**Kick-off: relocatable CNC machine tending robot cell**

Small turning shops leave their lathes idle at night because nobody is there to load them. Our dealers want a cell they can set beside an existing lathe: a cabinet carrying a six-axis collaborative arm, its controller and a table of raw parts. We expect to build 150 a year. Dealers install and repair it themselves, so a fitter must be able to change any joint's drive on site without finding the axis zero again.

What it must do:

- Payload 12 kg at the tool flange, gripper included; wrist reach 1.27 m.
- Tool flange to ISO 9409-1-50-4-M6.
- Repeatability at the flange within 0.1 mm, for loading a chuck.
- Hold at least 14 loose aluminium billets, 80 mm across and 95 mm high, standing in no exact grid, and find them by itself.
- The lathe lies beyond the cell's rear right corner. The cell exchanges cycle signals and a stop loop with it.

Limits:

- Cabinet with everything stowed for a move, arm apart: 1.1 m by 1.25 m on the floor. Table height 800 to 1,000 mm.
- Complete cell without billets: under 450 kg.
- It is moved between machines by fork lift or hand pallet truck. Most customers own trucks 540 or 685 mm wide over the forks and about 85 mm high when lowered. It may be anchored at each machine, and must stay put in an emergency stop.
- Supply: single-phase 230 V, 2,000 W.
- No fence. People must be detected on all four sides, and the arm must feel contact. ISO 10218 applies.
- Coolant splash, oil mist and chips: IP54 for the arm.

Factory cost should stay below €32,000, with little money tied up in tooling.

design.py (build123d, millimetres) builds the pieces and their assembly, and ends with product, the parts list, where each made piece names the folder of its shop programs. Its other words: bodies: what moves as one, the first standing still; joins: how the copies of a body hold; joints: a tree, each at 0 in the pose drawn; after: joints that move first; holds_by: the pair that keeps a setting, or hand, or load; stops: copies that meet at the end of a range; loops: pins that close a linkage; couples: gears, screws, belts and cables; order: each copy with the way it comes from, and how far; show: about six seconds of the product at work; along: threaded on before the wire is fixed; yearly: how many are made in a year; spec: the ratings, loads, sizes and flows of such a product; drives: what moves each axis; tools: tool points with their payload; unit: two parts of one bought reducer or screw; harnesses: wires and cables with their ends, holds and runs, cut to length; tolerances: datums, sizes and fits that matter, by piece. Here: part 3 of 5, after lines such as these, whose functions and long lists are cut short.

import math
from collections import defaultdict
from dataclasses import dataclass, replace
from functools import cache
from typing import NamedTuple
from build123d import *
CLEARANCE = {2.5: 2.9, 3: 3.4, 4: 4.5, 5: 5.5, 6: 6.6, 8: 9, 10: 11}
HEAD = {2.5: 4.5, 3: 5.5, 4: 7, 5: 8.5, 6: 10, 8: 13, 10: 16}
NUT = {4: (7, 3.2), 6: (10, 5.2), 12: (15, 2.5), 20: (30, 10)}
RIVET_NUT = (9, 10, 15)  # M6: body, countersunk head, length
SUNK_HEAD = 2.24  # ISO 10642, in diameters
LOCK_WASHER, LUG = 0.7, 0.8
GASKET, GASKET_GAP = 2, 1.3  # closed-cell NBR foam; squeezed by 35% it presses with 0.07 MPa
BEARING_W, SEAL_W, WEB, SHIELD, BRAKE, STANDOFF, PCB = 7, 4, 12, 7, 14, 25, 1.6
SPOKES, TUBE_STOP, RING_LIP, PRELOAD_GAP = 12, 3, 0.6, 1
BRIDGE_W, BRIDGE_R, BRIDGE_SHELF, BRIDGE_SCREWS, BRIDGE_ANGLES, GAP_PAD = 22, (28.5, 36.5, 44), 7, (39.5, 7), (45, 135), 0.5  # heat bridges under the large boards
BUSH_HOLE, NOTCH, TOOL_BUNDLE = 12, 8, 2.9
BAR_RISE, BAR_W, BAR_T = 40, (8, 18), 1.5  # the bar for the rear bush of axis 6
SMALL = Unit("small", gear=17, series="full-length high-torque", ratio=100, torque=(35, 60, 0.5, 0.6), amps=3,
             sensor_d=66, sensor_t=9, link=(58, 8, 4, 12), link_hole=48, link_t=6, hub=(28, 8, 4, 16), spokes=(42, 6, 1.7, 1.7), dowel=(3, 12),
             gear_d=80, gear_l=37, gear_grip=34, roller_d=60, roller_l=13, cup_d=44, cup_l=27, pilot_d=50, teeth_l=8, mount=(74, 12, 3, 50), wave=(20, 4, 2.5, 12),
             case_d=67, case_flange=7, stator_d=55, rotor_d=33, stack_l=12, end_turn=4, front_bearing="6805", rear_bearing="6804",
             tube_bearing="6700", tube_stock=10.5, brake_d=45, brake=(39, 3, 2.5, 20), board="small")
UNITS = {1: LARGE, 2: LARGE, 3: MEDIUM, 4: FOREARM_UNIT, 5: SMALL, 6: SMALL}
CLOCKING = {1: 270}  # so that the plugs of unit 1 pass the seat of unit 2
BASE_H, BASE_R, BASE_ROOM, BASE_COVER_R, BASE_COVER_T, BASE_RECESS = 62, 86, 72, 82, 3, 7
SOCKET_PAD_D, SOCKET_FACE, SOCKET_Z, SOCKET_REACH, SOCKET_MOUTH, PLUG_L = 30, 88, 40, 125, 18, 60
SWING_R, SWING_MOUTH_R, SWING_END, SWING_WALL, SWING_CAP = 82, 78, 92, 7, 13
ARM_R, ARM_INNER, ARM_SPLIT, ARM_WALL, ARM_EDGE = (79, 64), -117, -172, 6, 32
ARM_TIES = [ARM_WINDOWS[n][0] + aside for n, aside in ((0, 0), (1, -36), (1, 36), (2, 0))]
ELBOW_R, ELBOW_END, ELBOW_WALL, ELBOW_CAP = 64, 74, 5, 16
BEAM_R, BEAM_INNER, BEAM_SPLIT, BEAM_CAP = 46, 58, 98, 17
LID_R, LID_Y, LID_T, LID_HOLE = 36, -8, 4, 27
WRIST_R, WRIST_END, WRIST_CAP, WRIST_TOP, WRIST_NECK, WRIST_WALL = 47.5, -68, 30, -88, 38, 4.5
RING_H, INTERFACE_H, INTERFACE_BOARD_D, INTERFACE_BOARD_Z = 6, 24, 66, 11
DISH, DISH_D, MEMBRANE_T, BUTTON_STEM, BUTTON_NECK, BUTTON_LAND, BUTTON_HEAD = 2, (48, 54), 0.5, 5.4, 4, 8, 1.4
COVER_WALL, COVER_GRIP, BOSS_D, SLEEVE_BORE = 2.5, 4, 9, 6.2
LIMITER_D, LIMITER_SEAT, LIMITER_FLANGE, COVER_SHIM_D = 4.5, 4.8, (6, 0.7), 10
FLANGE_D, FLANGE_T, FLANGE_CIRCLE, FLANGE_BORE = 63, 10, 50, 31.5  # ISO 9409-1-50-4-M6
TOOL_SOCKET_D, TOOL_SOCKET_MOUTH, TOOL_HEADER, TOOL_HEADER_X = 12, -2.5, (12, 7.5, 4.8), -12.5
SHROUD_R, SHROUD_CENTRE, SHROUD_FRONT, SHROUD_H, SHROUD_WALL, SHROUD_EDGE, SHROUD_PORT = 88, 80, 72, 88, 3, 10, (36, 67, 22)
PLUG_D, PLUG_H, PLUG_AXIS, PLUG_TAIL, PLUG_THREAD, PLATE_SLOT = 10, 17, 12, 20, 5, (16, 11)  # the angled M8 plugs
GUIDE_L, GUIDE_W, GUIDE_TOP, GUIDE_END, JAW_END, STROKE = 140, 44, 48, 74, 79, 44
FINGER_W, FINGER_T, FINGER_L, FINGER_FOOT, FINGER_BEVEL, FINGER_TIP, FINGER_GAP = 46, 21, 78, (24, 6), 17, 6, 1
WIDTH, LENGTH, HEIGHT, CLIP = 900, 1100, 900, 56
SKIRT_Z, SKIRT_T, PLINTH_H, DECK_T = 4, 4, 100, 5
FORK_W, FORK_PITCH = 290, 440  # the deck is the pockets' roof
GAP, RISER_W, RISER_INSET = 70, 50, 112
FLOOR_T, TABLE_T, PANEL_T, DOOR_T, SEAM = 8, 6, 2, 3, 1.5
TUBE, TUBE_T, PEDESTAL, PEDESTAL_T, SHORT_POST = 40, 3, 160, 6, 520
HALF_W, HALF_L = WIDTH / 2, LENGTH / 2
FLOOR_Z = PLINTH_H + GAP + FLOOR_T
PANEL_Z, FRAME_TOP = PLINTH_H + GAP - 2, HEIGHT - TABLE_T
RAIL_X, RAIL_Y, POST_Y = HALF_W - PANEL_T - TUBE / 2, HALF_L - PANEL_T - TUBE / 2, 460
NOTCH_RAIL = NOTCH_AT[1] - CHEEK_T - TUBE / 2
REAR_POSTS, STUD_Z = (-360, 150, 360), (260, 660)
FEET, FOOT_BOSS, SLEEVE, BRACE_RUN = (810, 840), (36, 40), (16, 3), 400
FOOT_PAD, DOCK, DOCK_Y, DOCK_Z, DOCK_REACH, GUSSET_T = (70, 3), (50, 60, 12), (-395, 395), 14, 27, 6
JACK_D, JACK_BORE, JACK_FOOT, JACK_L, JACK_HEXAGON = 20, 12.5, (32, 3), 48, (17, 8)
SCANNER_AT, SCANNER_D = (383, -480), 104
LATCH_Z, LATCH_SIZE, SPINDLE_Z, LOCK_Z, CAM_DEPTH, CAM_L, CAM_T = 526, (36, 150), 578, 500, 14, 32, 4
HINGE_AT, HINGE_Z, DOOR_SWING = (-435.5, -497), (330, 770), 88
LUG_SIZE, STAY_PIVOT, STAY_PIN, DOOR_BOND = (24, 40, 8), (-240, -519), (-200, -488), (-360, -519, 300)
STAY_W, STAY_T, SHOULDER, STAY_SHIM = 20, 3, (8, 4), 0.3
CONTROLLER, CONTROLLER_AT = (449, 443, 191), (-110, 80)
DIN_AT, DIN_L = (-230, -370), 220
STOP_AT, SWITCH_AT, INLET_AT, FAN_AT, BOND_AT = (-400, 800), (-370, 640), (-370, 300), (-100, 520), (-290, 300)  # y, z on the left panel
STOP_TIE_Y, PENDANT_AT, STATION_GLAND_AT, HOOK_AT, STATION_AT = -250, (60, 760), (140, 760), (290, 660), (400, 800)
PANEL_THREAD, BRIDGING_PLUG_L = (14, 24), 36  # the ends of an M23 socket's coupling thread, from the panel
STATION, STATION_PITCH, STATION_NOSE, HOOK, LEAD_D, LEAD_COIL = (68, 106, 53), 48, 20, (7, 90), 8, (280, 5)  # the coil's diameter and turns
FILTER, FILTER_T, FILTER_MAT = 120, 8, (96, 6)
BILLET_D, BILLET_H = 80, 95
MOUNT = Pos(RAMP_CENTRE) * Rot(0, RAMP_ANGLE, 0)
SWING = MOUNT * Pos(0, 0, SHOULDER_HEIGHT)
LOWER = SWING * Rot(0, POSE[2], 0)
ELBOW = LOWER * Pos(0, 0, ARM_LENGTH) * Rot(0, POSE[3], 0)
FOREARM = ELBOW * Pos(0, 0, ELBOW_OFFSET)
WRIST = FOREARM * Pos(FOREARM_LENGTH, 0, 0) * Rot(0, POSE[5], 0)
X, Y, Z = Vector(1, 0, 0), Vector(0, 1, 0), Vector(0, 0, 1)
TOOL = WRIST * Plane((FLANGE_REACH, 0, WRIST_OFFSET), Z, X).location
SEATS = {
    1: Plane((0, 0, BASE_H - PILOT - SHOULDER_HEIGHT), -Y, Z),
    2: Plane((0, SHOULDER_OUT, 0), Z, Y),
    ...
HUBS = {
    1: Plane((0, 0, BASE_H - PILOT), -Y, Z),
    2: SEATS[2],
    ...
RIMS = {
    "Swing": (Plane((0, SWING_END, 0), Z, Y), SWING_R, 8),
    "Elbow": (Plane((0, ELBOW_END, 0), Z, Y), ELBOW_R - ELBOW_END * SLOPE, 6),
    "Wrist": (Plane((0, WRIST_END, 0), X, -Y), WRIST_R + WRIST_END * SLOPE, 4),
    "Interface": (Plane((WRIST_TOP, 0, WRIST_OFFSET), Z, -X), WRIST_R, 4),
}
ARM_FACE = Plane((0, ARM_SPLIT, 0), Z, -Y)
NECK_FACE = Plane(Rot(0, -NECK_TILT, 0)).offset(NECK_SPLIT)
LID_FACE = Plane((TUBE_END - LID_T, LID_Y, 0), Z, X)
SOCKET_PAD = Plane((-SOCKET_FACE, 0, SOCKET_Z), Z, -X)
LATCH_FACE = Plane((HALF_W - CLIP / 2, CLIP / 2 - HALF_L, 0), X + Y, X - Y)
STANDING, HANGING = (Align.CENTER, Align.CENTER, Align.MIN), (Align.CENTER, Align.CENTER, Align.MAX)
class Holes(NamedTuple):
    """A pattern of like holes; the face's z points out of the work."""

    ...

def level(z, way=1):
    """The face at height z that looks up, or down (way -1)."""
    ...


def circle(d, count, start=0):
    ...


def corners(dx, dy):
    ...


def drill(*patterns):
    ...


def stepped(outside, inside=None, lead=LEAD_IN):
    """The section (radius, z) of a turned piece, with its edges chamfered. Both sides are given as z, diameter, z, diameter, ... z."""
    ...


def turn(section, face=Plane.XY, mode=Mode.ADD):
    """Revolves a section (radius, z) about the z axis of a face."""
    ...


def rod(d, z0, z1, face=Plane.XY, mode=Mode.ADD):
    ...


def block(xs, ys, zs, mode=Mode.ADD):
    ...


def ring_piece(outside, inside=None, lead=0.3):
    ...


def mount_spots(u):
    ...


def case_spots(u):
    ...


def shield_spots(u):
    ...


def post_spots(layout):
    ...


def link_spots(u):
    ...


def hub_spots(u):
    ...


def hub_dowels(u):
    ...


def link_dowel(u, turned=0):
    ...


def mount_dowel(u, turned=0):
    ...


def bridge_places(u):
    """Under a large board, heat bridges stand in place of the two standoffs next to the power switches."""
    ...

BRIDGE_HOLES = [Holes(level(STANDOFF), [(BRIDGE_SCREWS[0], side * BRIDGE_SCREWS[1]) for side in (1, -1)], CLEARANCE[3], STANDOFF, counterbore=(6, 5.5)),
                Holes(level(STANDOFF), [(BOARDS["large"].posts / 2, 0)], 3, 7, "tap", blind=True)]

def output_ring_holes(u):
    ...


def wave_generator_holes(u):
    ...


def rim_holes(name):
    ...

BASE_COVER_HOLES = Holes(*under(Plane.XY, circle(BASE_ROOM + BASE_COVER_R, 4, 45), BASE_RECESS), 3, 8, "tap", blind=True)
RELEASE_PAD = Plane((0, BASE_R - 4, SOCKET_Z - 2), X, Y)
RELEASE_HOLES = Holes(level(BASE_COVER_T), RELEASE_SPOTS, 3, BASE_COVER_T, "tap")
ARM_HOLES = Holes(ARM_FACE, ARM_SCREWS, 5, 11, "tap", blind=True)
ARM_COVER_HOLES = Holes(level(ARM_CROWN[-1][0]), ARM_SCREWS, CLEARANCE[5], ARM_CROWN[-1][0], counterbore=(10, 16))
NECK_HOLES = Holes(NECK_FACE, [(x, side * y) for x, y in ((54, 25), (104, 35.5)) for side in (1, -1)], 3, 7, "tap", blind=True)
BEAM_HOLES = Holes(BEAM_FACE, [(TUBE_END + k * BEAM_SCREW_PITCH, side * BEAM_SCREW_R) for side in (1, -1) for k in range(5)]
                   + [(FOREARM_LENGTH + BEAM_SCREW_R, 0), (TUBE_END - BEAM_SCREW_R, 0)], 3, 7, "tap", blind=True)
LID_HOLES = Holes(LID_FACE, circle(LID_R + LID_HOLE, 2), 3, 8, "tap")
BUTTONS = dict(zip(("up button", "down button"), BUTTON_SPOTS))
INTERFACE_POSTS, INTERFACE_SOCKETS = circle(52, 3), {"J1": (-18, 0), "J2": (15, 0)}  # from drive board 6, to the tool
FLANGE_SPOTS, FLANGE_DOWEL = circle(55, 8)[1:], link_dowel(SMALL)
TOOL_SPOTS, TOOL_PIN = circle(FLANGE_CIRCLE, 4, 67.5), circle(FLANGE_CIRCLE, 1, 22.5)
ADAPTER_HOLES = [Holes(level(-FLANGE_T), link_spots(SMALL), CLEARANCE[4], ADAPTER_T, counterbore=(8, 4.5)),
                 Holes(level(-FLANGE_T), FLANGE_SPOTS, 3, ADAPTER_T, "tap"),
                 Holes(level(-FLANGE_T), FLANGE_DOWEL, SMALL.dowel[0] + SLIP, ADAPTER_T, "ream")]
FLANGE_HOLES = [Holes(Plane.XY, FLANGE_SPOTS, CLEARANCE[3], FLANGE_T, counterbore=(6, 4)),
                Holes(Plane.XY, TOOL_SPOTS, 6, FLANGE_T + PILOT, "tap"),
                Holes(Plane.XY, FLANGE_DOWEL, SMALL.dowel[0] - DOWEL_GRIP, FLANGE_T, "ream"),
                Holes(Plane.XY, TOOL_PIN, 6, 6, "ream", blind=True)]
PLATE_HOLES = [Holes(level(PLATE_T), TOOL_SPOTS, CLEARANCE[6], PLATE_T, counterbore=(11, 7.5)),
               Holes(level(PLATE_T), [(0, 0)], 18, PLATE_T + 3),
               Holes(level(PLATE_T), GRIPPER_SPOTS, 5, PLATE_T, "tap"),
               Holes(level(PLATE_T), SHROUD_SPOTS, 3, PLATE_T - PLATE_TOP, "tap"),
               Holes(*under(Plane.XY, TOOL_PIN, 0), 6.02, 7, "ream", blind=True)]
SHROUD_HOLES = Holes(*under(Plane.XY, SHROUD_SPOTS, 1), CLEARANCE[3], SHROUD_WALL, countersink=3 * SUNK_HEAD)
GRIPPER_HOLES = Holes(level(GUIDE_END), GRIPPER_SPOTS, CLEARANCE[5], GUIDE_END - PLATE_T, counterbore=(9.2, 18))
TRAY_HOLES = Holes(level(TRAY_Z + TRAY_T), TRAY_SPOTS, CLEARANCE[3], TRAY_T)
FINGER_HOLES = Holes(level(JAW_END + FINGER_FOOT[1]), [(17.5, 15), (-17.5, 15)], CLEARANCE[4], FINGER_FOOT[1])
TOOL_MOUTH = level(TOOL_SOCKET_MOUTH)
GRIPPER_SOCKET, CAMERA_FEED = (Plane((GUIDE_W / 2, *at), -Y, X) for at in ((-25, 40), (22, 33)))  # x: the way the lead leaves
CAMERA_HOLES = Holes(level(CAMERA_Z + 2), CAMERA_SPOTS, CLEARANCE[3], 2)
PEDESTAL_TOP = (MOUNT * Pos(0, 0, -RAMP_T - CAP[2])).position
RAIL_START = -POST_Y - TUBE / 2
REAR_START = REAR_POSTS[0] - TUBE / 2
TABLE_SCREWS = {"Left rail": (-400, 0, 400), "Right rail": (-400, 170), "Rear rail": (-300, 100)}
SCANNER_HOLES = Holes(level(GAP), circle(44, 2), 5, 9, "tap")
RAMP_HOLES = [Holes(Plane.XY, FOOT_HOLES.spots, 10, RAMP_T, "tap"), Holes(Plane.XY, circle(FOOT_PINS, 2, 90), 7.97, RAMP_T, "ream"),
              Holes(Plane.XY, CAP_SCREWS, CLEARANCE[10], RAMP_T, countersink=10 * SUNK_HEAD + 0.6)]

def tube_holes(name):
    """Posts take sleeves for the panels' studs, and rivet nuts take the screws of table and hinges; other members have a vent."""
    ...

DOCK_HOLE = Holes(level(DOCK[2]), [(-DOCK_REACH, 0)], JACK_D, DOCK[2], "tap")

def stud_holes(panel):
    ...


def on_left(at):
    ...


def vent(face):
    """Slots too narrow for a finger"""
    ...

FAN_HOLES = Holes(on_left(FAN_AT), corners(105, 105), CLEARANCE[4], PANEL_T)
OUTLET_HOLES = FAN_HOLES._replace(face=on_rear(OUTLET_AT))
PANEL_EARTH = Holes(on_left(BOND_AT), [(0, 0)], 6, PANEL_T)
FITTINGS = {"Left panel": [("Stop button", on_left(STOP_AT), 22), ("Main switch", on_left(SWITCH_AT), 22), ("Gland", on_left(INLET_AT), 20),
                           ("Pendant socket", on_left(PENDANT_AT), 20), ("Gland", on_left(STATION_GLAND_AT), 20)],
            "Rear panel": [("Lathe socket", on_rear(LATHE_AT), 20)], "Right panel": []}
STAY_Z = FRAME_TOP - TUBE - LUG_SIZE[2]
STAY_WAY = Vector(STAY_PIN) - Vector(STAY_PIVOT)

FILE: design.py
def make_door_stay():
    """The end of its slot stops the door before the hinges do; a wave washer under the screw in the slot brakes it"""
    opened = (Vector(STAY_PIVOT) - Vector(HINGE_AT)).rotate(Axis.Z, -DOOR_SWING) + Vector(HINGE_AT)
    near, far, slot = STAY_WAY.length - 10, (Vector(STAY_PIN) - opened).length - 0.2, SHOULDER[0] + 0.4
    with BuildPart() as stay:
        with BuildSketch():
            SlotCenterPoint((far / 2, 0), (-4, 0), STAY_W)
            Circle(slot / 2 - 0.05, mode=Mode.SUBTRACT)
            SlotCenterPoint(((near + far) / 2, 0), (far, 0), slot, mode=Mode.SUBTRACT)
        extrude(amount=STAY_T)
    return stay.part


# ---------------------------------------------------------------- cabinet: bought pieces; z = 0 is the face they sit on
def make_latch_dish():
    with BuildPart() as dish:
        with BuildSketch():
            with Locations((0, LATCH_Z - SPINDLE_Z)):
                RectangleRounded(*LATCH_SIZE, 6)
        extrude(amount=5, taper=10)
        with BuildSketch():
            with Locations((0, LATCH_Z - SPINDLE_Z)):
                RectangleRounded(24.8, 129.8, 2)
        extrude(amount=-10)
        block((-13, 13), (-70, -40), (-DOOR_T - 2, -DOOR_T))
        for side in (1, -1):
            block(sorted((side * 9.5, side * 11)), (-72, -38), (-10, 0), Mode.SUBTRACT)
        rod(14.1, -10, 5, mode=Mode.SUBTRACT)
    return dish.part


def make_latch_handle():
    with BuildPart() as handle:
        with BuildSketch(level(5.1)):
            with Locations((0, LATCH_Z - SPINDLE_Z)):
                RectangleRounded(24, 130, 8)
        extrude(amount=8, taper=8)
        turn(stepped((5.1, 22, 16), lead=1.5))
        rod(14, -CAM_DEPTH, 6)
        rod(17, -CAM_DEPTH, -10.1)
        block((-4, 4), (-4, 4), (0.3 - CAM_DEPTH - CAM_T, 0))
        rod(5, -20, -5, mode=Mode.SUBTRACT)
        with Locations((0, LOCK_Z - SPINDLE_Z, 8)):
            Cylinder(9, 10, align=STANDING, mode=Mode.SUBTRACT)
    return handle.part


def make_lock_barrel():
    with BuildPart() as barrel_face:
        turn(stepped((8, 18, 14)))
        block((-0.8, 0.8), (-4, 4), (10, 14), Mode.SUBTRACT)
    return barrel_face.part


HINGE_LEAF = Plane((TUBE / 2 + 3 - RAIL_X - HINGE_AT[0], -POST_Y - HINGE_AT[1], -20), Y, X)
HINGE_HOLES = Holes(HINGE_LEAF, [(0, 9), (0, -10)], CLEARANCE[6], 3)


def make_frame_hinge():
    """Pin, knuckle and a leaf that wraps the post, where two screws hold it."""
    front, side = RAIL_START - HINGE_AT[1], HINGE_LEAF.origin.X
    with BuildPart() as hinge:
        turn(stepped((-40, 9.6, 0, 5.9, 40.2, 9, 42)))
        with Locations(Rot(0, 0, 60) * Pos(0, -2, -40)):
            Box(front + 1, 4, 39, align=Align.MIN)
        block((7, side), (front - 3, front), (-40, -1))
        block((side - 3, side), (front - 3, front + 34), (-40, -1))
        drill(HINGE_HOLES)
    return hinge.part


def make_door_hinge():
    inside = (HINGE_AT[0] + HINGE_AT[1] + HALF_W + HALF_L - CLIP) / math.sqrt(2) - DOOR_T
    with BuildPart() as hinge:
        rod(9.6, 0, 40)
        with Locations(Rot(0, 0, -45) * Pos(0, -inside, 0)):
            Box(30, 4, 40, align=Align.MIN)
        rod(6, 0, 40, mode=Mode.SUBTRACT)
    return hinge.part


def make_foot_pad():
    return ring_piece((0, *FOOT_PAD))


def make_levelling_foot():
    r, sole = FOOT_PAD[0] / 2, FOOT_PAD[1]
    with BuildPart() as foot:
        turn([(0, sole), (r, sole), (r, 8), (12, 16), (8, 16), (8, 84), (7, 85), (0, 85)])
        with BuildSketch(level(85)):
            RegularPolygon(4, 6, major_radius=False)
        extrude(amount=-8, mode=Mode.SUBTRACT)
    return foot.part


def make_scanner_cap():
    return ring_piece((3, SCANNER_D, 18), lead=2)


def make_scanner_housing():
    return ring_piece((18, SCANNER_D - 4, 33), lead=1)


def make_scanner_hood():
    with BuildPart() as hood:
        turn([(0, 33), (37, 33), (43, 62), (43, GAP), (0, GAP)])
        drill(SCANNER_HOLES, Holes(level(GAP), [(0, 0)], 22, 2))
    return hood.part


def make_controller():
    width, depth, height = CONTROLLER
    with BuildPart() as controller:
        Box(width, depth, height, align=STANDING)
        Box(width + 50, depth - 60, 3, align=STANDING)
        with BuildSketch(Plane((0, -depth / 2, 45), X, -Y)):
            with GridLocations(24, 0, 15, 1):
                Rectangle(10, 50)
        extrude(amount=-3, mode=Mode.SUBTRACT)
        drill(Holes(level(3), corners(width + 26, 340), CLEARANCE[6], 3))
    return controller.part


def make_din_rail():
    """EN 60715, 35 x 7.5."""
    along = (-DIN_L / 2, DIN_L / 2)
    with BuildPart() as rail:
        block(along, (-17.5, 17.5), (6.5, 7.5))
        block(along, (-13.5, 13.5), (0, 7.5))
        block(along, (-12.5, 12.5), (1, 7.5), Mode.SUBTRACT)
        drill(Holes(level(1), circle(DIN_L - 20, 2), CLEARANCE[5], 1))
    return rail.part


DIN_DEVICES = {"Breaker": (-70, 36, 70), "Power supply": (0, 40, 110), "Terminal block": (58, 54, 45)}  # place on the rail, width, height

WAYS, WAY_PITCH = "24V 0V FIELD2A FIELD2B 0V FIELD1A FIELD1B 0V 24V".split(), 6  # two clamps a way; plug-in bridges join like ways


def make_din_device(name):
    _, width, height = DIN_DEVICES[name]
    along = (-width / 2, width / 2)
    with BuildPart() as device:
        block(along, (-45, 45), (4.5, height))
        block(along, (-17.6, 17.6), (6.4, 7.5), Mode.SUBTRACT)
        block(along, (-17, 17), (4.5, 7.5), Mode.SUBTRACT)
        for side in (1, -1):
            block(along, sorted((side * 19, side * 21)), (4.5, 22), Mode.SUBTRACT)
    return device.part


MUSHROOM = 0, 30, 12, 22, 18, 40, 32


def make_stop_button():
    return ring_piece((-45, 20, -12, 22, *MUSHROOM), lead=1)


def make_control_station():
    """The second emergency stop and the only start and reset button. It is drawn stowed for the move; at work its magnets hold it beside the lathe's own controls,
    on the operator's side, 2 m or more from axis 1 and outside the scanners' stop field"""
    width, height, depth = STATION
    with BuildPart() as station:
        with BuildSketch():
            RectangleRounded(width, height, 8)
        extrude(amount=depth)
        fillet(station.edges().group_by(Axis.Z)[-1], 3)
        turn(stepped((0, 22, STATION_NOSE), lead=1), Plane((0, -height / 2, depth / 2), X, -Y))
    return station.part


def make_station_stop():
    return ring_piece(MUSHROOM, lead=1)


def make_start_button():
    return ring_piece((0, 30, 10, 22, 12), lead=1)


def make_lead_hook():
    peg, length = HOOK
    return ring_piece((0, 66, 8, peg, length - 4, 36, length), lead=1)


def make_panel_socket():
    """An M23 receptacle on an M20 x 1.5 stub."""
    mouth = PANEL_THREAD[1]
    return ring_piece((-12, 20, 0, 27, 6, 23, mouth), (-12, 0, 12, 19, mouth))


def make_bridging_plug():
    """Screwed on the pendant's socket (M23 x 1) while no pendant is, it closes that socket's two stop channels"""
    rim, mouth = PANEL_THREAD
    end = rim + BRIDGING_PLUG_L
    return ring_piece((rim, 28, mouth + 6, 25, end), (rim, 23, mouth, 0, end))


def make_main_switch():
    with BuildPart() as switch:
        turn(stepped((-45, 20, -12, 22, 0, 48, 8), lead=1))
        block((-5, 5), (-20, 20), (8, 28))
    return switch.part


def make_gland():
    return ring_piece((-10, 20, 0, 26, 6, 22, 24), (-10, 8, 24))


def make_panel_nut(d):
    with BuildPart() as nut:
        with BuildSketch(level(-PANEL_T)):
            RegularPolygon(d / 2 + 3, 6, major_radius=False)
            Circle(d / 2, mode=Mode.SUBTRACT)
        extrude(amount=-5)
    return nut.part


FAN_THREADS = Holes(level(-PANEL_T), FAN_HOLES.spots, 4, 12, "tap")


def make_fan():
    with BuildPart() as fan:
        with BuildSketch(level(-PANEL_T)):
            RectangleRounded(120, 120, 6)
            Circle(57, mode=Mode.SUBTRACT)
            Circle(22)
            with PolarLocations(38, 7):
                Rectangle(40, 2)
        extrude(amount=-25)
        drill(FAN_THREADS)
    return fan.part


def make_filter_grille():
    side, thickness = FILTER_MAT
    with BuildPart() as grille:
        with BuildSketch():
            RectangleRounded(FILTER, FILTER, 6)
        extrude(amount=FILTER_T)
        Box(side, side, thickness, align=STANDING, mode=Mode.SUBTRACT)
        vent(level(FILTER_T))
        drill(Holes(level(FILTER_T), FAN_HOLES.spots, CLEARANCE[4], FILTER_T))
    return grille.part


def make_filter_mat():
    with BuildPart() as mat:
        Box(FILTER_MAT[0], *FILTER_MAT, align=STANDING)
    return mat.part


def make_tie_mount():
    with BuildPart() as mount:
        Box(20, 20, 2, align=STANDING)
        Box(10, 8, 6, align=STANDING)
        block((-3, 3), (-4, 4), (2, 4.4), Mode.SUBTRACT)
    return mount.part


def make_billet():
    return ring_piece((0, BILLET_D, BILLET_H), lead=0)


# ---------------------------------------------------------------- fasteners
def make_screw(standard, d, length):
    tip = [(0, -length), (0.38 * d, -length), (d / 2, 0.12 * d - length)]
    head = {"ISO4762": lambda: [(d / 2, 0), (HEAD[d] / 2, 0), (HEAD[d] / 2, 0.9 * d), (HEAD[d] / 2 - 0.09 * d, d), (0, d)],
            "ISO10642": lambda: [(d / 2, d * (1 - SUNK_HEAD) / 2), (d * SUNK_HEAD / 2, 0), (0, 0)],
            "TAPPING": lambda: [(d / 2, 0), (0.95 * d, 0), (0.95 * d, 0.4 * d), (0.6 * d, 0.75 * d), (0, 0.75 * d)]}[standard]()
    with BuildPart() as screw:
        turn(tip + head)
        with BuildSketch(level(head[-1][1])):
            RegularPolygon(0.4 * d if standard == "ISO4762" else 0.33 * d, 6, major_radius=False)
        extrude(amount=-0.5 * d, mode=Mode.SUBTRACT)
    return screw.part


def make_nut(d):
    flats, height = NUT[d]
    with BuildPart() as nut:
        with BuildSketch():
            RegularPolygon(flats / 2, 6, major_radius=False)
            Circle(d / 2, mode=Mode.SUBTRACT)
        extrude(amount=height)
    return nut.part


def make_flange_nut():
    with BuildPart() as nut:
        with BuildSketch():
            RegularPolygon(NUT[6][0] / 2, 6, major_radius=False)
        extrude(amount=6)
        rod(14.2, 0, 1.1)
        rod(6, 0, 6, mode=Mode.SUBTRACT)
    return nut.part


def make_rivet_nut():
    body, head, length = RIVET_NUT
    with BuildPart() as nut:  # drawn without the bulge that setting raises behind the wall
        turn([(3, -length), (body / 2, -length), (body / 2, (body - head) / 2), (head / 2, 0), (3.3, 0), (3.3, -6), (3, -6)])
    return nut.part


def make_shoulder_screw():
    with BuildPart() as screw:
        turn(stepped((-9, 6, 0, SHOULDER[0], SHOULDER[1], 13, SHOULDER[1] + 3.1), lead=0.2))
        block((-0.8, 0.8), (-7, 7), (SHOULDER[1] + 1.6, SHOULDER[1] + 4), Mode.SUBTRACT)
    return screw.part


def make_washer(bore, outside, thickness):
    return ring_piece((0, outside, thickness), (0, bore, thickness), lead=0)


def make_earth_lock_washer():
    return ring_piece((0, 11, LOCK_WASHER), (0, 6.4, LOCK_WASHER), lead=0)


def make_pin(d, length):
    return ring_piece((0, d, length))


# ---------------------------------------------------------------- the pieces, and the order in which they go together
GREY, WHITE, BLACK, CHARCOAL = "#4a4a4a paint", "#e6e6e6 paint", "#151515 paint", "#2e2e2e paint"
CAST, ALLOY, SHAFT_STEEL, STEEL, SHEET = "aluminium A356", "aluminium 6061-T6", "alloy steel 42CrMo4", "mild steel S235", "steel DC01"
PIECES, COPIES, BODIES, JOINS, GROUPS, ORDER = {}, defaultdict(list), defaultdict(list, cabinet=[]), [], [], []
HERE = Location()
# Every machine screw but the earth screws goes in with medium threadlocker.
# Base cover, upper arm cover, axis 4 cover, light ring and the buttons' necks are bedded in a liquid gasket that is not drawn


def made(name, material, finish, **more):
    PIECES[name] = {"folder": name.lower().replace(" ", "_"), "material": material, "finish": finish, **more}
    return name


def bought(name, what, finish=None, material=None, grams=None, threads=None, prop=False):
    given = {"bought": what, "finish": finish, "material": material, "grams": grams, "threads": threads, "prop": prop}
    PIECES[name] = {word: value for word, value in given.items() if value}
    return name


def thread(male, d, pitch, z0, z1, face=Plane.XY):
    return {"male": male, "d": d, "pitch": pitch, "from": face.offset(z0).origin, "to": face.offset(z1).origin}


class Stage:
    """A sub-assembly; places and ways are given in its own frame."""

    def __init__(self, name, frame=HERE, body="cabinet", steps=None):
        self.name, self.frame, self.body, self.steps = name, frame, body, [] if steps is None else steps

    def on(self, frame, body=None):
        """The same sub-assembly, seen from another link."""
        return Stage(self.name, frame, body or self.body, self.steps)

    def point(self, *at):
        return (self.frame * Pos(*at)).position

    def way(self, way):
        return (self.point(way) - self.frame.position).normalized()

    def copy(self, piece, place=HERE, body=None):
        COPIES[piece].append(self.frame * place)
        BODIES[body or self.body].append(name := f"{piece}-{len(COPIES[piece])}")
        return name

    def step(self, names, way=None, travel=40, join=None):
        """way: where the pieces come from, or a list of moves from their place outward."""
        if isinstance(way, list):
            self.steps.append({"put": names, "path": [self.way(move) * move.length for move in way]})
        else:
            self.steps.append({"put": names, **({} if way is None else {"from": self.way(way), "travel": travel})})
        JOINS.extend([name, other, join[0]] for name in names for other in (join or [None])[1:])
        return names[0] if len(names) == 1 else names

    def put(self, piece, way=None, travel=40, at=(HERE,), join=None, body=None):
        return self.step([self.copy(piece, place, body) for place in at], way, travel, join)

    def screw(self, d, length, places, standard="ISO4762", travel=15, then=None):
        kind = {"ISO4762": "Screw M", "ISO10642": "Countersunk screw M", "TAPPING": "Tapping screw "}[standard]
        piece = bought(f"{kind}{d}x{length}", f"{standard} {'' if standard == 'TAPPING' else 'M'}{d}x{length}", "zinc steel" if d <= 3 else "blackened steel")
        out = Plane(places[0]).z_dir
        return self.put(piece, [out * (length + travel), then] if then else out, length + travel, places)

    def take(self, other, way=None, travel=200):
        GROUPS.append({"group": other.name, "steps": other.steps})
        self.step(["@" + other.name], way, travel)


def facing_out(spots, z):
    """Screws whose heads look toward a unit's output."""
    return [Pos(x, y, z) * Rot(180, 0, 0) for x, y in spots]


def facing_in(spots, z):
    return [Pos(x, y, z) for x, y in spots]


LINKS = ["cabinet", "swing", "lower arm", "elbow", "forearm", "wrist", "flange"]
FRAMES = dict(zip(LINKS, (MOUNT, SWING, LOWER, ELBOW, FOREARM, WRIST, TOOL)))
HOUSED_IN = {1: "swing", 2: "swing", 3: "elbow", 4: "forearm", 5: "wrist", 6: "wrist"}
TIE_MOUNTS = {**{f"arm {n}": LOWER * Plane((0, ARM_INNER - ARM_WALL, z), Z, -Y).location for n, z in enumerate(ARM_TIES, 1)},
              "front 1": Pos(230, -450, FLOOR_Z), "front 2": Pos(20, -450, FLOOR_Z),
              "side 1": Plane((-385, 330, FLOOR_Z), Y, Z).location, "side 2": Plane((-385, -120, FLOOR_Z), Y, Z).location,
              "fan": Plane((PANEL_T - HALF_W, FAN_AT[0] - 45, 380), Z, X).location,
              **{name: Plane((PANEL_T - HALF_W, y, 560), Z, X).location for name, y in (("stop", STOP_TIE_Y), ("station", STATION_GLAND_AT[0]), ("pendant", PENDANT_AT[0]))}}
TIES = {}


def stick_mounts(stage, on, *names):
    for name in names:
        TIES[name] = stage.on(TIE_MOUNTS[name]).put(bought("Tie mount", "adhesive cable tie mount 20 x 20", "black plastic", "PA6"), Z, 70, join=("glue", on))


def press_dowels(stage, u, into, spots, middle, way):
    d, length = u.dowel
    stage.put(bought(f"Pin {d}x{length}", f"ISO2338 {d}x{length}"), way, at=facing_in(spots, middle - length / 2), join=("press", into))


def standoff(name, length):
    return bought(name, f"hexagon standoff M3 x {length}, male and female", "brass", "brass", round(length / 6), [thread(True, 3, 0.5, 0, -6), thread(False, 3, 0.5, length, length - 8)])


def grommet(name, bore):
    return bought(name, f"slit rubber grommet {BUSH_HOLE}, bore {bore}", "black rubber", "rubber NBR")


def joint_unit(axis):
    """Builds the unit of an axis on the bench: the motor goes into the gear, the torque sensor with its tube through both, and the board behind."""
    u, housing = UNITS[axis], HOUSED_IN[axis]
    clocked = Rot(0, 0, CLOCKING.get(axis, 0))
    unit, driven = Stage(f"joint unit {axis}", FRAMES[housing] * SEATS[axis].location * clocked, housing), LINKS[axis - (housing == LINKS[axis])]
    output = unit.output = unit.on(FRAMES[driven] * HUBS[axis].location * clocked, driven)
    motor, flange = Stage(f"motor group {axis}", unit.frame, housing), Stage(f"sensor group {axis}", output.frame, driven)
    rotor = motor.on(unit.frame, f"rotor {axis}")
    sized, geared = lambda name: f"{name} {u.shares or u.size}", lambda name: f"{name} {u.size}"
    gear = f"strain wave reducer size {u.gear}, {u.series} cup, {u.ratio}:1, hollow, with crossed roller output bearing"
    kit = f"frameless servo motor {u.stator_d} x {u.stack_l}, 48 V {u.amps} A, {u.torque[2]} N m"
    brake = f"spring-applied brake 24 V 6 W, {u.torque[3]} N m"
    grams = dict(zip(("ring", "race", "spline", "cup", "wave", "stator", "rotor", "brake", "disc"), UNIT_GRAMS[u.size]))

    def bearing(name, kind, z, inner, outer):
        """Only the ring that turns with the motor shaft is pressed, by a sleeve on that ring; the other slips."""
        rings = [stage.copy(bought(f"Bearing {name} {ring} ring", f"ball bearing {name} {kind}", "steel", "steel"), Pos(0, 0, z)) for stage, ring in ((inner, "inner"), (outer, "outer"))]
        JOINS.append([inner.step(rings, Z, 100)[outer is rotor], shaft, "press"])

    shaft = rotor.put(made(sized("Motor shaft"), SHAFT_STEEL, "steel"))
    bearing(u.front_bearing, "C3", u.web, rotor, motor)
    motor.put(bought(sized("Preload spring"), f"wave spring washer {u.front_od} for bearing preload, 60 N at {PRELOAD_GAP} mm", "steel", "spring steel"), Z, 100)
    case = motor.put(made(geared("Motor case"), ALLOY, "aluminium"), Z, 100)
    motor.put(bought(sized("Shaft seal"), f"radial shaft seal {u.front_d} x {u.front_d + 7} x {SEAL_W}", "black rubber", "rubber NBR"), Z, 100,
              at=facing_out([(0, 0)], u.web + WEB), join=("press", case))
    unit.rotor = rotor.put(bought(sized("Rotor"), kit, "steel", "steel", grams["rotor"]), Z, 80, join=("glue", shaft))
    unit.stator = motor.put(bought(sized("Stator"), kit, "copper", "steel", grams["stator"]), Z, 80, join=("glue", case))
    motor.put(made(sized("End shield"), ALLOY, "aluminium"), Z, 50)
    motor.screw(3, 12, facing_in(shield_spots(u), u.shield))
    bearing(u.rear_bearing, "2Z C3", u.case_end, rotor, motor)
    unit.brake, _ = motor.step([motor.copy(bought(sized("Brake"), brake, "zinc steel", "steel", grams["brake"])),
                                rotor.copy(bought(sized("Brake disc"), brake, "blackened steel", "steel", grams["disc"]))], Z)
    motor.screw(*u.brake[2:], facing_in(circle(*u.brake[:2]), u.brake_end))
    rotor.put(bought(sized("Motor magnet ring"), f"two-track magnetic scale ring {u.layout.rings[1]}, bore {u.tail_d}", "blackened steel", "steel"), Z, join=("glue", shaft))
    press_dowels(motor, u, case, mount_dowel(u), u.gear_end + u.case_flange / 2, -Z)
    unit.wave = rotor.put(bought(geared("Wave generator"), gear, "steel", "steel", grams["wave"]), -Z)
    rotor.screw(*u.wave[2:], wave_generator_holes(u).places())

    unit.flexspline = output.copy(bought(geared("Flexspline"), gear, "steel", "steel", grams["cup"]))
    unit.step([unit.copy(bought(geared("Circular spline"), gear, "blackened steel", "steel", grams["spline"])),
               unit.copy(bought(geared("Crossed roller race"), gear, "steel", "steel", grams["race"])),
               output.copy(bought(geared("Output ring"), gear, "steel", "steel", grams["ring"], output_ring_holes(u).threads())), unit.flexspline])
    unit.take(motor, Z, 40)
    unit.screw(u.mount[2], u.gear_grip + u.case_flange - 1, facing_out(case_spots(u), u.gear_end - u.gear_grip))

    sensor = flange.put(made(sized("Torque sensor"), SHAFT_STEEL, "steel"))
    press_dowels(flange, u, sensor, hub_dowels(u), u.sensor_t, Z)
    press_dowels(flange, u, sensor, link_dowel(u), 0, -Z)
    tube = flange.put(made(sized("Cable tube"), "stainless steel 304", "stainless steel"), Z, join=("press", sensor))
    unit.gauges = flange.put(bought(sized("Gauge ring"), f"two strain gauge bridges {u.spokes[0]} with amplifiers, 3.3 V", "#c8862a plastic", "PC", 4), -Z, join=("glue", sensor))
    output.take(flange, -Z, u.tube_end + 10)
    output.screw(*u.hub[2:], facing_out(hub_spots(u), 0))
    bearing(u.tube_bearing, "2RS", u.shaft_end - u.tube_w, output, rotor)
    output.put(bought(sized("Output magnet ring"), f"two-track absolute magnetic scale ring {u.layout.rings[0]}, bore {u.tube_d}", "blackened steel", "steel"), Z, join=("glue", tube))

    bridges, posts, top = bridge_places(u), post_spots(u.layout), u.board_z + PCB
    for place in bridges:
        bridge = unit.put(made("Heat bridge", ALLOY, "aluminium"), Z, at=[place])
        unit.screw(3, 25, [place * spot for spot in BRIDGE_HOLES[0].places()])
        unit.put(bought("Gap pad", f"self-adhesive thermal pad {GAP_PAD}, 3 W/mK", "#7f93b5 rubber", "silicone"), Z, at=[place], join=("glue", bridge))
    unit.put(standoff("Standoff", STANDOFF), Z, at=facing_in(posts[len(bridges):], u.shield))
    drive = Stage(f"drive board {axis}", unit.frame * Pos(0, 0, u.board_z), housing)
    unit.board = drive.put(made(f"Drive board {u.board}", "FR4", "green plastic"))
    for name, what, x in zip(("Output read head", "Motor read head"), ("20 bit, with non-volatile turn counter", "17 bit"), u.layout.heads):
        drive.put(bought(name, f"two-track magnetic encoder read head, 3.3 V, {what}, surface mount", "black plastic", "PBT-GF30", 1), -Z, at=[Pos(x, 0)], join=("solder", unit.board))
    mouth, bore = ("Flange mouth bush", TOOL_BUNDLE) if axis == 6 else (sized("Mouth bush"), u.layout.bundle)
    unit.bush, unit.bush_z = drive.put(grommet("Guide bush", u.mouth_d) if axis == 6 else grommet(f"Cable bush {u.board}", bore), Z, join=("snap", unit.board)), top
    unit.mouth = output.put(bought(mouth, f"slit rubber bush {u.mouth_d}, bore {bore}", "black rubber", "rubber NBR"), -Z, join=("press", sensor))
    unit.take(drive, Z, 30)
    unit.screw(3, 6, facing_in(posts[1::2] if axis == 6 else posts, top))
    if axis == 6:
        unit.put(standoff("Long standoff", BAR_RISE), Z, at=facing_in(posts[::2], top))
        rear = unit.on(unit.frame * Pos(0, 0, top + BAR_RISE))
        bar = rear.put(made("Bush bar", "aluminium 5052-H32", "aluminium"), Z)
        rear.screw(3, 6, facing_in(posts[::2], BAR_T))
        unit.bush, unit.bush_z = rear.put(grommet("Flange bush", bore), Z, join=("snap", bar)), top + BAR_RISE + BAR_T
    return unit


# Grams, shared out from those of such gears, motors and brakes: output ring, race, circular spline, flexspline, wave generator, stator, rotor, brake, disc
UNIT_GRAMS = {"large": (1020, 680, 2300, 240, 850, 950, 320, 340, 45),
              "medium": (540, 430, 800, 95, 420, 470, 140, 240, 35),
              "forearm": (290, 180, 540, 50, 85, 170, 40, 115, 20),
              "small": (220, 170, 460, 35, 55, 170, 40, 115, 20)}
JOINT = {axis: joint_unit(axis) for axis in UNITS}


def house(stage, axis, housing):
    """A unit goes into its housing from the output side; the lip seal closes over its screws."""
    u, seat = UNITS[axis], stage.on(JOINT[axis].frame)
    seat.take(JOINT[axis], -Z)
    seat.screw(*u.mount[2:], facing_out(mount_spots(u), u.gear_end - u.gear_grip), travel=30)
    seat.put(bought(f"Output seal {u.size}", f"radial lip seal {u.sensor_d} x {u.gear_d + 3} x {SEAL_W + 1}, made to order", "black rubber", "rubber NBR"), -Z, join=("press", housing))


def screw_hub(stage, axis):
    u = UNITS[axis]
    stage.screw(*u.link[2:], [HUBS[axis].location * place for place in facing_out(link_spots(u), -u.link_t)], travel=2)


def gasket(stage, name, face):
    stage.put(made(f"{name} gasket", "foam", "#3a3a3a rubber" if name in ("Swing", "Lower arm", "Elbow") else "#d0d0d0 rubber"), face.z_dir,
              at=[face.offset((GASKET_GAP - GASKET) / 2).location])


def cover(stage, name, finish, holes, height):
    gasket(stage, name, holes.face)
    lid, out = Stage(f"{name.lower()} cover", stage.frame, stage.body), holes.face.z_dir
    shell = lid.put(made(f"{name} cover", "PA12", finish), at=[holes.face.offset(GASKET_GAP).location])
    lid.put(bought("Compression limiter", f"flanged compression limiter for M3, {LIMITER_D} x {GASKET_GAP + COVER_GRIP}", "stainless steel", "stainless steel"), out, height, holes.places(), ("glue", shell))
    stage.take(lid, out, 40)
    stage.screw(3, 12, holes.places(GASKET_GAP + COVER_GRIP + LIMITER_FLANGE[1]), travel=height)


def wrist_interface():
    stage = Stage("wrist interface", WRIST * RIMS["Interface"][0].offset(RING_H).location, "wrist")
    cap = stage.put(made("Interface cap", "PA12", WHITE))
    stage.put(made("Key membrane", "rubber NBR", "#a8a8a8 rubber"), Z, at=[Pos(0, 0, INTERFACE_H - DISH)], join=("glue", cap))
    board = Stage("interface board", stage.frame * Pos(0, 0, INTERFACE_BOARD_Z), "wrist")
    name = board.put(made("Interface board", "FR4", "green plastic"))
    switch = "tactile switch 6 x 6, 24 V 50 mA"
    for key, spot in BUTTONS.items():
        stage.put(made("Button", "PA12", "#9a9a9a plastic"), Z, at=[Pos(spot)], body=key)
        case, _ = board.step([board.copy(bought("Key switch", switch, "black plastic", "PBT-GF30", 0.3), Pos(*spot, PCB)),
                              board.copy(bought("Key plunger", switch, "black plastic", "PBT-GF30"), Pos(*spot, PCB), key)], Z)
        JOINS.append([case, name, "solder"])
    stage.take(board, -Z, 40)
    stage.screw(2.9, 9.5, facing_out(INTERFACE_POSTS, INTERFACE_BOARD_Z), "TAPPING")
    return stage


def arm():
    swing = Stage("arm", SWING, "swing")
    base, lower, tool = swing.on(MOUNT, "cabinet"), swing.on(LOWER, "lower arm"), swing.on(TOOL, "flange")
    casting = swing.put(made("Swing", CAST, GREY))
    house(swing, 1, casting)
    base.put(made("Base", CAST, GREY), -Z)
    screw_hub(base, 1)
    base.put(bought("Base socket", "M23 hybrid receptacle, angled, 8 poles, 60 V 28 A, with two leads on each power contact", "#555555 paint", "zinc", 110,
                    [thread(True, 20, 1.5, 0, -12, SOCKET_PAD), thread(True, 23, 1, SOCKET_MOUTH, SOCKET_MOUTH - 10, Plane((-SOCKET_REACH, 0, 0)))]), -X)
    base.put(bought("Release button", "sealed hold-to-run push button with six-way selector, M20, 24 V, with leads", "black plastic", "PA6", 20, [thread(True, 20, 1.5, 0, -14)]),
             Y, at=[RELEASE_PAD.location])
    house(swing, 2, casting)
    lower.put(made("Lower arm", CAST, GREY), -Y)
    screw_hub(lower, 2)
    stick_mounts(lower, "Lower arm-1", "arm 1", "arm 2", "arm 3", "arm 4")
    for name, axes, link, way in (("Elbow housing", (3,), lower, Y), ("Tubular", (4,), swing.on(ELBOW, "elbow"), X), ("Wrist housing", (5, 6), swing.on(FOREARM, "forearm"), -Y)):
        body = HOUSED_IN[axes[0]]
        stage = Stage(body + " group", FRAMES[body], body)
        casting = stage.put(made(name, CAST, GREY if body == "elbow" else WHITE))
        for axis in axes:
            house(stage, axis, casting)
        link.take(stage, way, 30)
        screw_hub(link, axes[0])
    tool.put(made("Flange adapter", ALLOY, "#777777 anodised"), Z)
    tool.screw(4, 12, ADAPTER_HOLES[0].places())
    face = Stage("tool flange", TOOL, "flange")
    flange = face.put(made("Tool flange", "aluminium 7075-T6", "aluminium"))
    press_dowels(face, SMALL, flange, FLANGE_DOWEL, 2.5 - FLANGE_T, Z)
    face.put(bought("Tool socket", "sealed M8 panel receptacle, 5 poles, 24 V 3 A, with a JST PH header on its back", "black plastic", "PBT-GF30",
                    threads=[thread(True, TOOL_SOCKET_D, 1, -6, TOOL_SOCKET_MOUTH), m8(False, TOOL_MOUTH, -1)]), -Z)
    face.put(bought("Socket nut", f"panel nut M{TOOL_SOCKET_D} x 1", "brass", "brass", threads=[thread(False, TOOL_SOCKET_D, 1, 0, NUT[TOOL_SOCKET_D][1])]), Z, at=[Pos(0, 0, -6)])
    tool.take(face, Z, 45)
    tool.screw(3, 12, FLANGE_HOLES[0].places())

    bottom = Stage("base cover", MOUNT * Pos(0, 0, BASE_RECESS - BASE_COVER_T))
    bottom.put(made("Base cover", "galvanised steel DX51D", "zinc steel"))
    bottom.put(bought("Brake release unit", "brake release module 24 V 1 W, fused, CAN", "black plastic", "ABS", 25), Z, at=[Pos(0, 0, BASE_COVER_T)])
    bottom.screw(3, 5, RELEASE_HOLES.places(2))
    base.take(bottom, -Z, 40)
    base.screw(3, 8, BASE_COVER_HOLES.places(BASE_COVER_T))
    elbow, forearm, wrist = swing.on(ELBOW, "elbow"), swing.on(FOREARM, "forearm"), swing.on(WRIST, "wrist")
    cover(swing, "Swing", GREY, rim_holes("Swing"), SWING_CAP)
    gasket(lower, "Lower arm", ARM_FACE)
    lower.put(bought("Cover shim", f"shim washer DIN 988 5 x {COVER_SHIM_D} x {GASKET_GAP}", "steel", "steel"), -Y, at=ARM_HOLES.places())
    lid = ARM_FACE.offset(GASKET_GAP).location
    lower.put(made("Lower arm cover", CAST, GREY), -Y, at=[lid])
    lower.screw(5, 25, [lid * place for place in ARM_COVER_HOLES.places()])
    cover(elbow, "Elbow", GREY, rim_holes("Elbow"), ELBOW_CAP)
    elbow.put(made("Upper arm cover", "PA12", GREY), NECK_FACE.z_dir)
    elbow.screw(3, 8, NECK_HOLES.places(COVER_WALL))
    forearm.put(made("Axis 4 cover", "PA12", WHITE), X, 8, at=[LID_FACE.location])
    forearm.screw(3, 10, LID_HOLES.places(LID_T), "ISO10642")
    cover(forearm, "Tubular", WHITE, BEAM_HOLES, BEAM_CAP)
    cover(wrist, "Wrist", WHITE, rim_holes("Wrist"), WRIST_CAP)
    wrist.put(bought("Screw plug", f"ribbed silicone plug {SLEEVE_BORE}", "#e6e6e6 plastic", "silicone"), -Y, at=rim_holes("Wrist").places(WRIST_CAP + 0.5), join=("press", "Wrist cover-1"))
    wrist.put(made("Light ring", "resin", "#c9d22e plastic"), -X, at=[RIMS["Interface"][0].location])
    wrist.take(wrist_interface(), -X, 40)
    wrist.screw(3, 16, rim_holes("Interface").places(RING_H + COVER_GRIP), travel=INTERFACE_H)
    return swing


JAWS = {"left jaw": Pos(0, FINGER_GAP / 2), "right jaw": Rot(0, 0, 180) * Pos(0, FINGER_GAP / 2)}


def m8(male, face=Plane.XY, way=1):
    return thread(male, 8, 1, 0, way * PLUG_THREAD, face)


def screw_plug_in(tool, face, male):
    kind = "male" if male else "female"
    tool.put(bought(f"Angled plug {kind}", f"moulded angled M8 plug, {kind}, 5 poles, IP67, 24 V 3 A", "black plastic", "PA6", 5, [m8(male, way=-1 if male else 1)]), face.z_dir, 12, [face.location])


def fit_gripper(tool):
    unit = f"servo motor parallel gripper with rack, pinion and holding brake, STO input and fused camera port, IP67 with M8 sockets, 24 V 1 A, {2 * STROKE} mm, 200 N"
    tool.put(bought("Pin 6x12", "ISO2338 6x12"), Z, at=facing_in(TOOL_PIN, -6), join=("press", "Tool flange-1"))
    screw_plug_in(tool, TOOL_MOUTH, True)
    hood = Stage("gripper shroud", TOOL, "flange")
    hood.put(made("Gripper plate", ALLOY, "aluminium"))
    hood.put(made("Gripper shroud", "PA12", GREY), -Z, 100)
    hood.screw(3, 10, SHROUD_HOLES.places(), "ISO10642")
    tool.take(hood, Z, 30)
    tool.screw(6, 16, PLATE_HOLES[0].places(), travel=SHROUD_H)
    threads = Holes(level(JAW_END), FINGER_HOLES.spots, 4, 4.8).threads()
    tool.step([tool.copy(bought("Gripper body", unit, "aluminium", "aluminium", 780, [m8(True, GRIPPER_SOCKET), m8(False, CAMERA_FEED, -1)])), tool.copy(bought("Gripper pinion", unit, "steel", "steel"), body="pinion")]
              + [tool.copy(bought("Base jaw", unit, "steel", "steel", 70, threads), place, body) for body, place in JAWS.items()], Z, 90)
    tool.screw(5, 50, GRIPPER_HOLES.places(), travel=40)
    for body, place in JAWS.items():
        jaw = tool.on(TOOL * place, body)
        jaw.put(made("Finger", SHAFT_STEEL, "blackened steel"), Z)
        jaw.screw(4, 10, FINGER_HOLES.places())
    screw_plug_in(tool, GRIPPER_SOCKET, False)
    screw_plug_in(tool, CAMERA_FEED, True)
    tool.put(bought("Camera", "smart camera with lens, 24 V 4 W, CAN with its terminator, IP67 with moulded lead", "#101010 anodised", "aluminium", 60), [Y * -12, Z * 120])
    tool.screw(2.9, 9.5, CAMERA_HOLES.places(), "TAPPING", 40)
    tool.put(made("Shroud tray", "aluminium 5052-H32", GREY), Z, 80)
    tool.screw(2.9, 9.5, TRAY_HOLES.places(), "TAPPING")


def lying(start, along):
    return Plane(start, Z.cross(along), along).location

def stand():
    """The plinth and frame, MIG welded and then powder coated, on their feet."""
    frame = Stage("stand")
    steel = lambda name: made(name, STEEL, BLACK)
    both = [HERE, Rot(0, 0, 180)]
    deck = frame.put(steel("Deck"))
    frame.put(made("Side skirt", STEEL, CHARCOAL), -Z, at=both, join=("weld", deck))
    ends = frame.put(made("End skirt", STEEL, CHARCOAL), -Z, 100, at=both, join=("weld", deck))
    frame.put(made("Fork wall", STEEL, CHARCOAL), -Z, 80, at=[Pos(0, y + edge) for y in (-FORK_PITCH / 2, FORK_PITCH / 2) for edge in (-FORK_W / 2 - SKIRT_T, FORK_W / 2)], join=("weld", deck))
    for y, skirt in zip(DOCK_Y, ends):
        lug = frame.put(made("Dock lug", STEEL, CHARCOAL, threads=DOCK_HOLE.threads()), -X, at=[Pos(-HALF_W, y, DOCK_Z)], join=("weld", skirt))
        edges = y - DOCK[1] / 2, y + DOCK[1] / 2 - GUSSET_T
        frame.put(made("Dock gusset", STEEL, CHARCOAL), -X, at=[Plane((-HALF_W, edge, DOCK_Z + DOCK[2]), -X, Y).location for edge in edges], join=("weld", lug, skirt))
    boss_z, riser_z, rail_z = PLINTH_H - DECK_T - FOOT_BOSS[1], PLINTH_H + GAP / 2, FRAME_TOP - TUBE / 2
    bosses = frame.put(steel("Foot boss"), -Z, 100, at=facing_in(corners(*FEET), boss_z), join=("weld", deck))
    for boss, (x, y) in zip(bosses, corners(*FEET)):
        inward = X * -math.copysign(1, x)
        frame.put(steel("Foot rib"), -Z, 100, at=[Plane(Vector(x, y, PLINTH_H - DECK_T) + inward * FOOT_BOSS[0] / 2, inward, Z.cross(inward)).location], join=("weld", deck, boss))
    x, y = HALF_W - RISER_INSET, HALF_L - RISER_INSET
    risers = frame.put(steel("Long riser"), Z, at=[lying((side * (x - RISER_W / 2), -y, riser_z), Y) for side in (1, -1)], join=("weld", deck))
    risers = risers + frame.put(steel("Cross riser"), Z, 80, at=[lying((RISER_W - x, side * (y - RISER_W / 2), riser_z), X) for side in (1, -1)], join=("weld", deck))
    floor = frame.put(steel("Floor"), Z, join=("weld", *risers))
    capped = Stage("pedestal")
    pedestal = capped.put(steel("Pedestal"), at=[Pos(PEDESTAL_TOP.X, PEDESTAL_TOP.Y, FLOOR_Z)], join=("weld", floor))
    capped.on(MOUNT).put(steel("Pedestal cap"), Z, join=("weld", pedestal))
    frame.take(capped, Z, 40)
    for way, foot in ((X, (PEDESTAL_TOP.X - PEDESTAL / 2 - BRACE_RUN, y - RISER_W / 2)), (Y, (x - RISER_W / 2, PEDESTAL_TOP.Y - PEDESTAL / 2 - BRACE_RUN))):
        frame.put(steel("Brace"), Z - way, 60, at=[Plane((*foot, FLOOR_Z), way - Z, way + Z).location], join=("weld", floor, pedestal))
    side_post, rear_post = lambda x, y: Pos(x, y, FLOOR_Z) * Rot(0, 0, 90), lambda x: Pos(x, RAIL_Y, FLOOR_Z)

    def post(name, place, way=Z):
        stage = Stage(f"{name.lower()} {len(COPIES[name]) + 1}", place)
        tube = stage.put(steel(name))
        stage.put(steel("Crush sleeve"), Y, 50, at=tube_holes(name)[-1].places(-TUBE), join=("weld", tube))
        frame.take(stage, way, 40)
        return tube

    posts = [post("Hinge post", side_post(-RAIL_X, -POST_Y)),
             *[post("Post", place) for place in (side_post(-RAIL_X, POST_Y), side_post(RAIL_X, -POST_Y), side_post(RAIL_X, NOTCH_RAIL), *map(rear_post, REAR_POSTS[:2]))]]
    post("Short post", side_post(RAIL_X, POST_Y), X)
    post("Short post", rear_post(REAR_POSTS[2]), Y)
    left = frame.put(steel("Left rail"), Z, at=[lying((-RAIL_X, RAIL_START, rail_z), Y)], join=("weld", *posts[:2]))
    right = frame.put(steel("Right rail"), Z, at=[lying((RAIL_X, RAIL_START, rail_z), Y)], join=("weld", *posts[2:4]))
    frame.put(steel("Rear rail"), Z, at=[lying((REAR_START, RAIL_Y, rail_z), X)], join=("weld", *posts[4:]))
    cross = frame.put(steel("Cross rail"), Z, 50, at=[lying((TUBE / 2 - RAIL_X, y, rail_z), X) for y in (-POST_Y, (NOTCH_RAIL - POST_Y) / 2, NOTCH_RAIL)], join=("weld", left, right))
    frame.put(steel("Ramp cheek"), Z, 200, join=("weld", cross[-1]))
    frame.put(steel("Keeper"), -Y, join=("weld", posts[2]))
    frame.put(steel("Lug"), -Z, at=[Pos(*STAY_PIN, STAY_Z) * Rot(0, 0, 180)], join=("weld", cross[0]))
    nut = bought("Rivet nut", "knurled rivet nut M6, small countersunk head", "zinc steel", "steel", threads=[thread(False, 6, 1, -6, -RIVET_NUT[2])])
    for name in (*TABLE_SCREWS, "Hinge post"):
        holes = tube_holes(name)[0]
        frame.on(COPIES[name][0]).put(nut, holes.face.z_dir, at=holes.places(), join=("crimp", f"{name}-1"))
    feet = frame.put(bought("Levelling foot", "levelling foot M16 x 70 with hexagon socket and locking patch, pad 70, 10 kN", "blackened steel", "steel", 380, [thread(True, 16, 2, 16, 85)]),
                     -Z, 90, at=facing_in(corners(*FEET), 0))
    for foot, place in zip(feet, COPIES["Levelling foot"]):
        frame.put(bought("Foot pad", f"non-slip pad {FOOT_PAD[0]} x {FOOT_PAD[1]}", "black rubber", "rubber NBR"), -Z, at=[place], join=("glue", foot))
    jacks = [(-HALF_W - DOCK_REACH, y) for y in DOCK_Y]
    frame.put(bought("Dock jack", f"hollow levelling screw M{JACK_D} x 1.5, bore {JACK_BORE}, foot {JACK_FOOT[0]}", "zinc steel", "steel", threads=[thread(True, JACK_D, 1.5, JACK_FOOT[1], JACK_L)]),
              -Z, 60, at=facing_in(jacks, 0))
    frame.put(bought("Jack nut", f"thin lock nut ISO 8675 M{JACK_D} x 1.5", "zinc steel", "steel", threads=[thread(False, JACK_D, 1.5, 0, NUT[JACK_D][1])]), Z, 80, at=facing_in(jacks, DOCK_Z + DOCK[2]))
    ramp = frame.on(MOUNT)
    plate = ramp.put(made("Ramp plate", ALLOY, BLACK), Z, 200)
    ramp.screw(10, 30, RAMP_HOLES[2].places(-0.3), "ISO10642")
    ramp.put(made("Ramp grommet", "rubber NBR", "black rubber"), Z, join=("glue", plate))
    return frame


LATCH = LATCH_FACE.location * Pos(0, SPINDLE_Z)
HINGES = [Pos(*HINGE_AT, z) for z in HINGE_Z]


def earth_point(stage):
    """The washer's teeth bite through the coat."""
    stage.put(bought("Earth lock washer", "toothed lock washer DIN 6798 A 6.4", "zinc steel", "steel"), Z)
    stage.put(bought("Earth screw", "ISO4762 M6x10", "zinc steel"), Z, at=[Pos(0, 0, LOCK_WASHER + LUG)])


CONTROLS = {"Stop button": ("emergency stop button 22 mm, two break contacts, 24 V", "#c0281e plastic", "PA6"),
            "Main switch": ("main switch 22 mm, two poles, 230 V 16 A", "#c0281e plastic", "PA6"),
            "Gland": ("cable gland M20 x 1.5 with cord clamp", "black plastic", "PA6"),
            "Pendant socket": ("M23 panel receptacle, 12 poles, 24 V, with lead", "zinc steel", "zinc"),
            "Lathe socket": ("M23 panel receptacle, 19 poles, 24 V, with lead", "zinc steel", "zinc")}


def fit_filter(panel, holes):
    """The fan blows filtered air in, which also keeps mist out of the upright seams."""
    opening, unit = panel.on(holes.face.location), f"filter grille {FILTER} with G3 mat"
    opening.step([opening.copy(bought("Filter grille", unit, "black plastic", "ABS")), opening.copy(bought("Filter mat", unit, "#8a8a8a plastic", "felt"))], Z)
    panel.screw(4, 16, holes.places(FILTER_T))


def fit_fan_and_earth(panel):
    panel.put(bought("Fan", "fan 120 x 25 with M4 inserts, 24 V 3 W", "black plastic", "PBT-GF30", 160, FAN_THREADS.threads()), X, at=[on_left(FAN_AT).location])
    fit_filter(panel, FAN_HOLES)
    stick_mounts(panel, "Left panel-1", "fan", "stop", "station", "pendant")
    bond = panel.on(PANEL_EARTH.places()[0] * Rot(180, 0, 0))
    bond.put(bought("Earth stud", "STUD M6x14", "zinc steel"), -Z, join=("press", "Left panel-1"))
    bond.put("Earth lock washer", Z, at=[Pos(0, 0, PANEL_T)])
    bond.put(bought("Earth nut", "ISO4032 M6"), Z, at=[Pos(0, 0, PANEL_T + LOCK_WASHER + LUG)])


def fit_bridging_plug(panel):
    PIECES["Pendant socket"]["threads"].append(thread(True, 23, 1, *PANEL_THREAD))
    plug = bought("Bridging plug", "M23 bridging plug, 12 poles, pin 7 to 9 and 8 to 10", "zinc steel", "zinc", 70, [thread(False, 23, 1, *PANEL_THREAD)])
    panel.put(plug, -X, at=[on_left(PENDANT_AT).location])


def fit_panel(cell, name):
    """Its studs pass through the posts; inside, serrated nuts lock them and bond the panel to the frame."""
    holes, panel = stud_holes(name), Stage(name.lower())
    sheet = panel.put(made(name, SHEET, BLACK))
    # The studs' heads, clinched flush into the sheet, are not drawn
    panel.put(bought("Stud M6x50", "STUD M6x50", "blackened steel"), holes.face.z_dir, 60, at=[place * Rot(180, 0, 0) for place in holes.places()], join=("press", sheet))
    for fitting, face, d in FITTINGS[name]:
        hole = panel.on(face.location)
        hole.put(bought(fitting, *CONTROLS[fitting], threads=[thread(True, d, 1.5, 0, -10)]), Z, 60)
        hole.put(bought(f"Panel nut M{d}", f"panel nut M{d} x 1.5", "black plastic", "PA6", threads=[thread(False, d, 1.5, -PANEL_T, -PANEL_T - 5)]), -Z, 50)
    if name == "Left panel":
        fit_fan_and_earth(panel)
        fit_bridging_plug(panel)
    if name == "Rear panel":
        fit_filter(panel, OUTLET_HOLES)
        panel.put(bought("Nut M4", "ISO4032 M4"), -Y, at=OUTLET_HOLES.places(-PANEL_T - NUT[4][1]))
    cell.take(panel, holes.face.z_dir, 70)
    piece = bought("Flange nut", "serrated flange nut DIN 6923 M6", "zinc steel", "steel", threads=[thread(False, 6, 1, 0, 6)])
    for nut in (place * Rot(180, 0, 0) for place in holes.places(-PANEL_T - TUBE)):
        inward = (Vector(0, 0, nut.position.Z) - nut.position).project_to_plane(Plane((0, 0, 0), z_dir=holes.face.z_dir))
        cell.put(piece, [holes.face.z_dir * -11, inward * 0.9, holes.face.z_dir * -20, Z * 700], at=[nut])


def stow_station(cell):
    unit, panel = "control station with emergency stop (two break contacts) and start button, 24 V, IP65, magnet feet, with lead", cell.on(on_left(STATION_AT).location)
    box, *_ = panel.step([panel.copy(bought("Control station", unit, "#d8c22a plastic", "PC", 260)),
                          panel.copy(bought("Station stop", unit, "#c0281e plastic", "PA6"), Pos(0, STATION_PITCH / 2, STATION[2])),
                          panel.copy(bought("Start button", unit, "#2a62b8 plastic", "PA6"), Pos(0, -STATION_PITCH / 2, STATION[2]))], Z)
    JOINS.append([box, "Left panel-1", "magnet"])
    cell.put(bought("Lead hook", "peg on a rubber-coated pot magnet 66, 250 N", "blackened steel", "steel", 160), -X, at=[on_left(HOOK_AT).location], join=("magnet", "Left panel-1"))


def door():
    stage = Stage("door", body="door")
    latch, hinge, handle = stage.on(LATCH), "concealed cabinet hinge, 6 mm pin", "swing handle with lock, snap-in, 25 x 130 cut-out"
    sheet = stage.put(made("Door", SHEET, CHARCOAL))
    stage.put("Lug", Y, at=[Pos(*STAY_PIVOT, STAY_Z), Pos(DOOR_BOND) * Pos(0, 0, -LUG_SIZE[2])], join=("weld", sheet))
    for place in HINGES:
        leaf, _ = stage.step([stage.copy(bought("Door hinge", hinge, "steel", "steel"), place), stage.copy(bought("Frame hinge", hinge, "steel", "steel"), place, "cabinet")], X + Y)
        JOINS.append([leaf, sheet, "weld"])
    dish, *_ = latch.step([latch.copy(bought("Latch dish", handle, "black plastic", "PA6")), latch.copy(bought("Latch handle", handle, "#222222 paint", "zinc", 120, [thread(False, 5, 0.8, 0.3 - CAM_DEPTH - CAM_T, -5)]), body="latch"),
                           latch.copy(bought("Lock barrel", handle, "chrome", "zinc"), Pos(0, LOCK_Z - SPINDLE_Z), "latch")], Z)
    JOINS.append([dish, sheet, "snap"])
    earth_point(stage.on(Pos(DOOR_BOND)))
    return stage
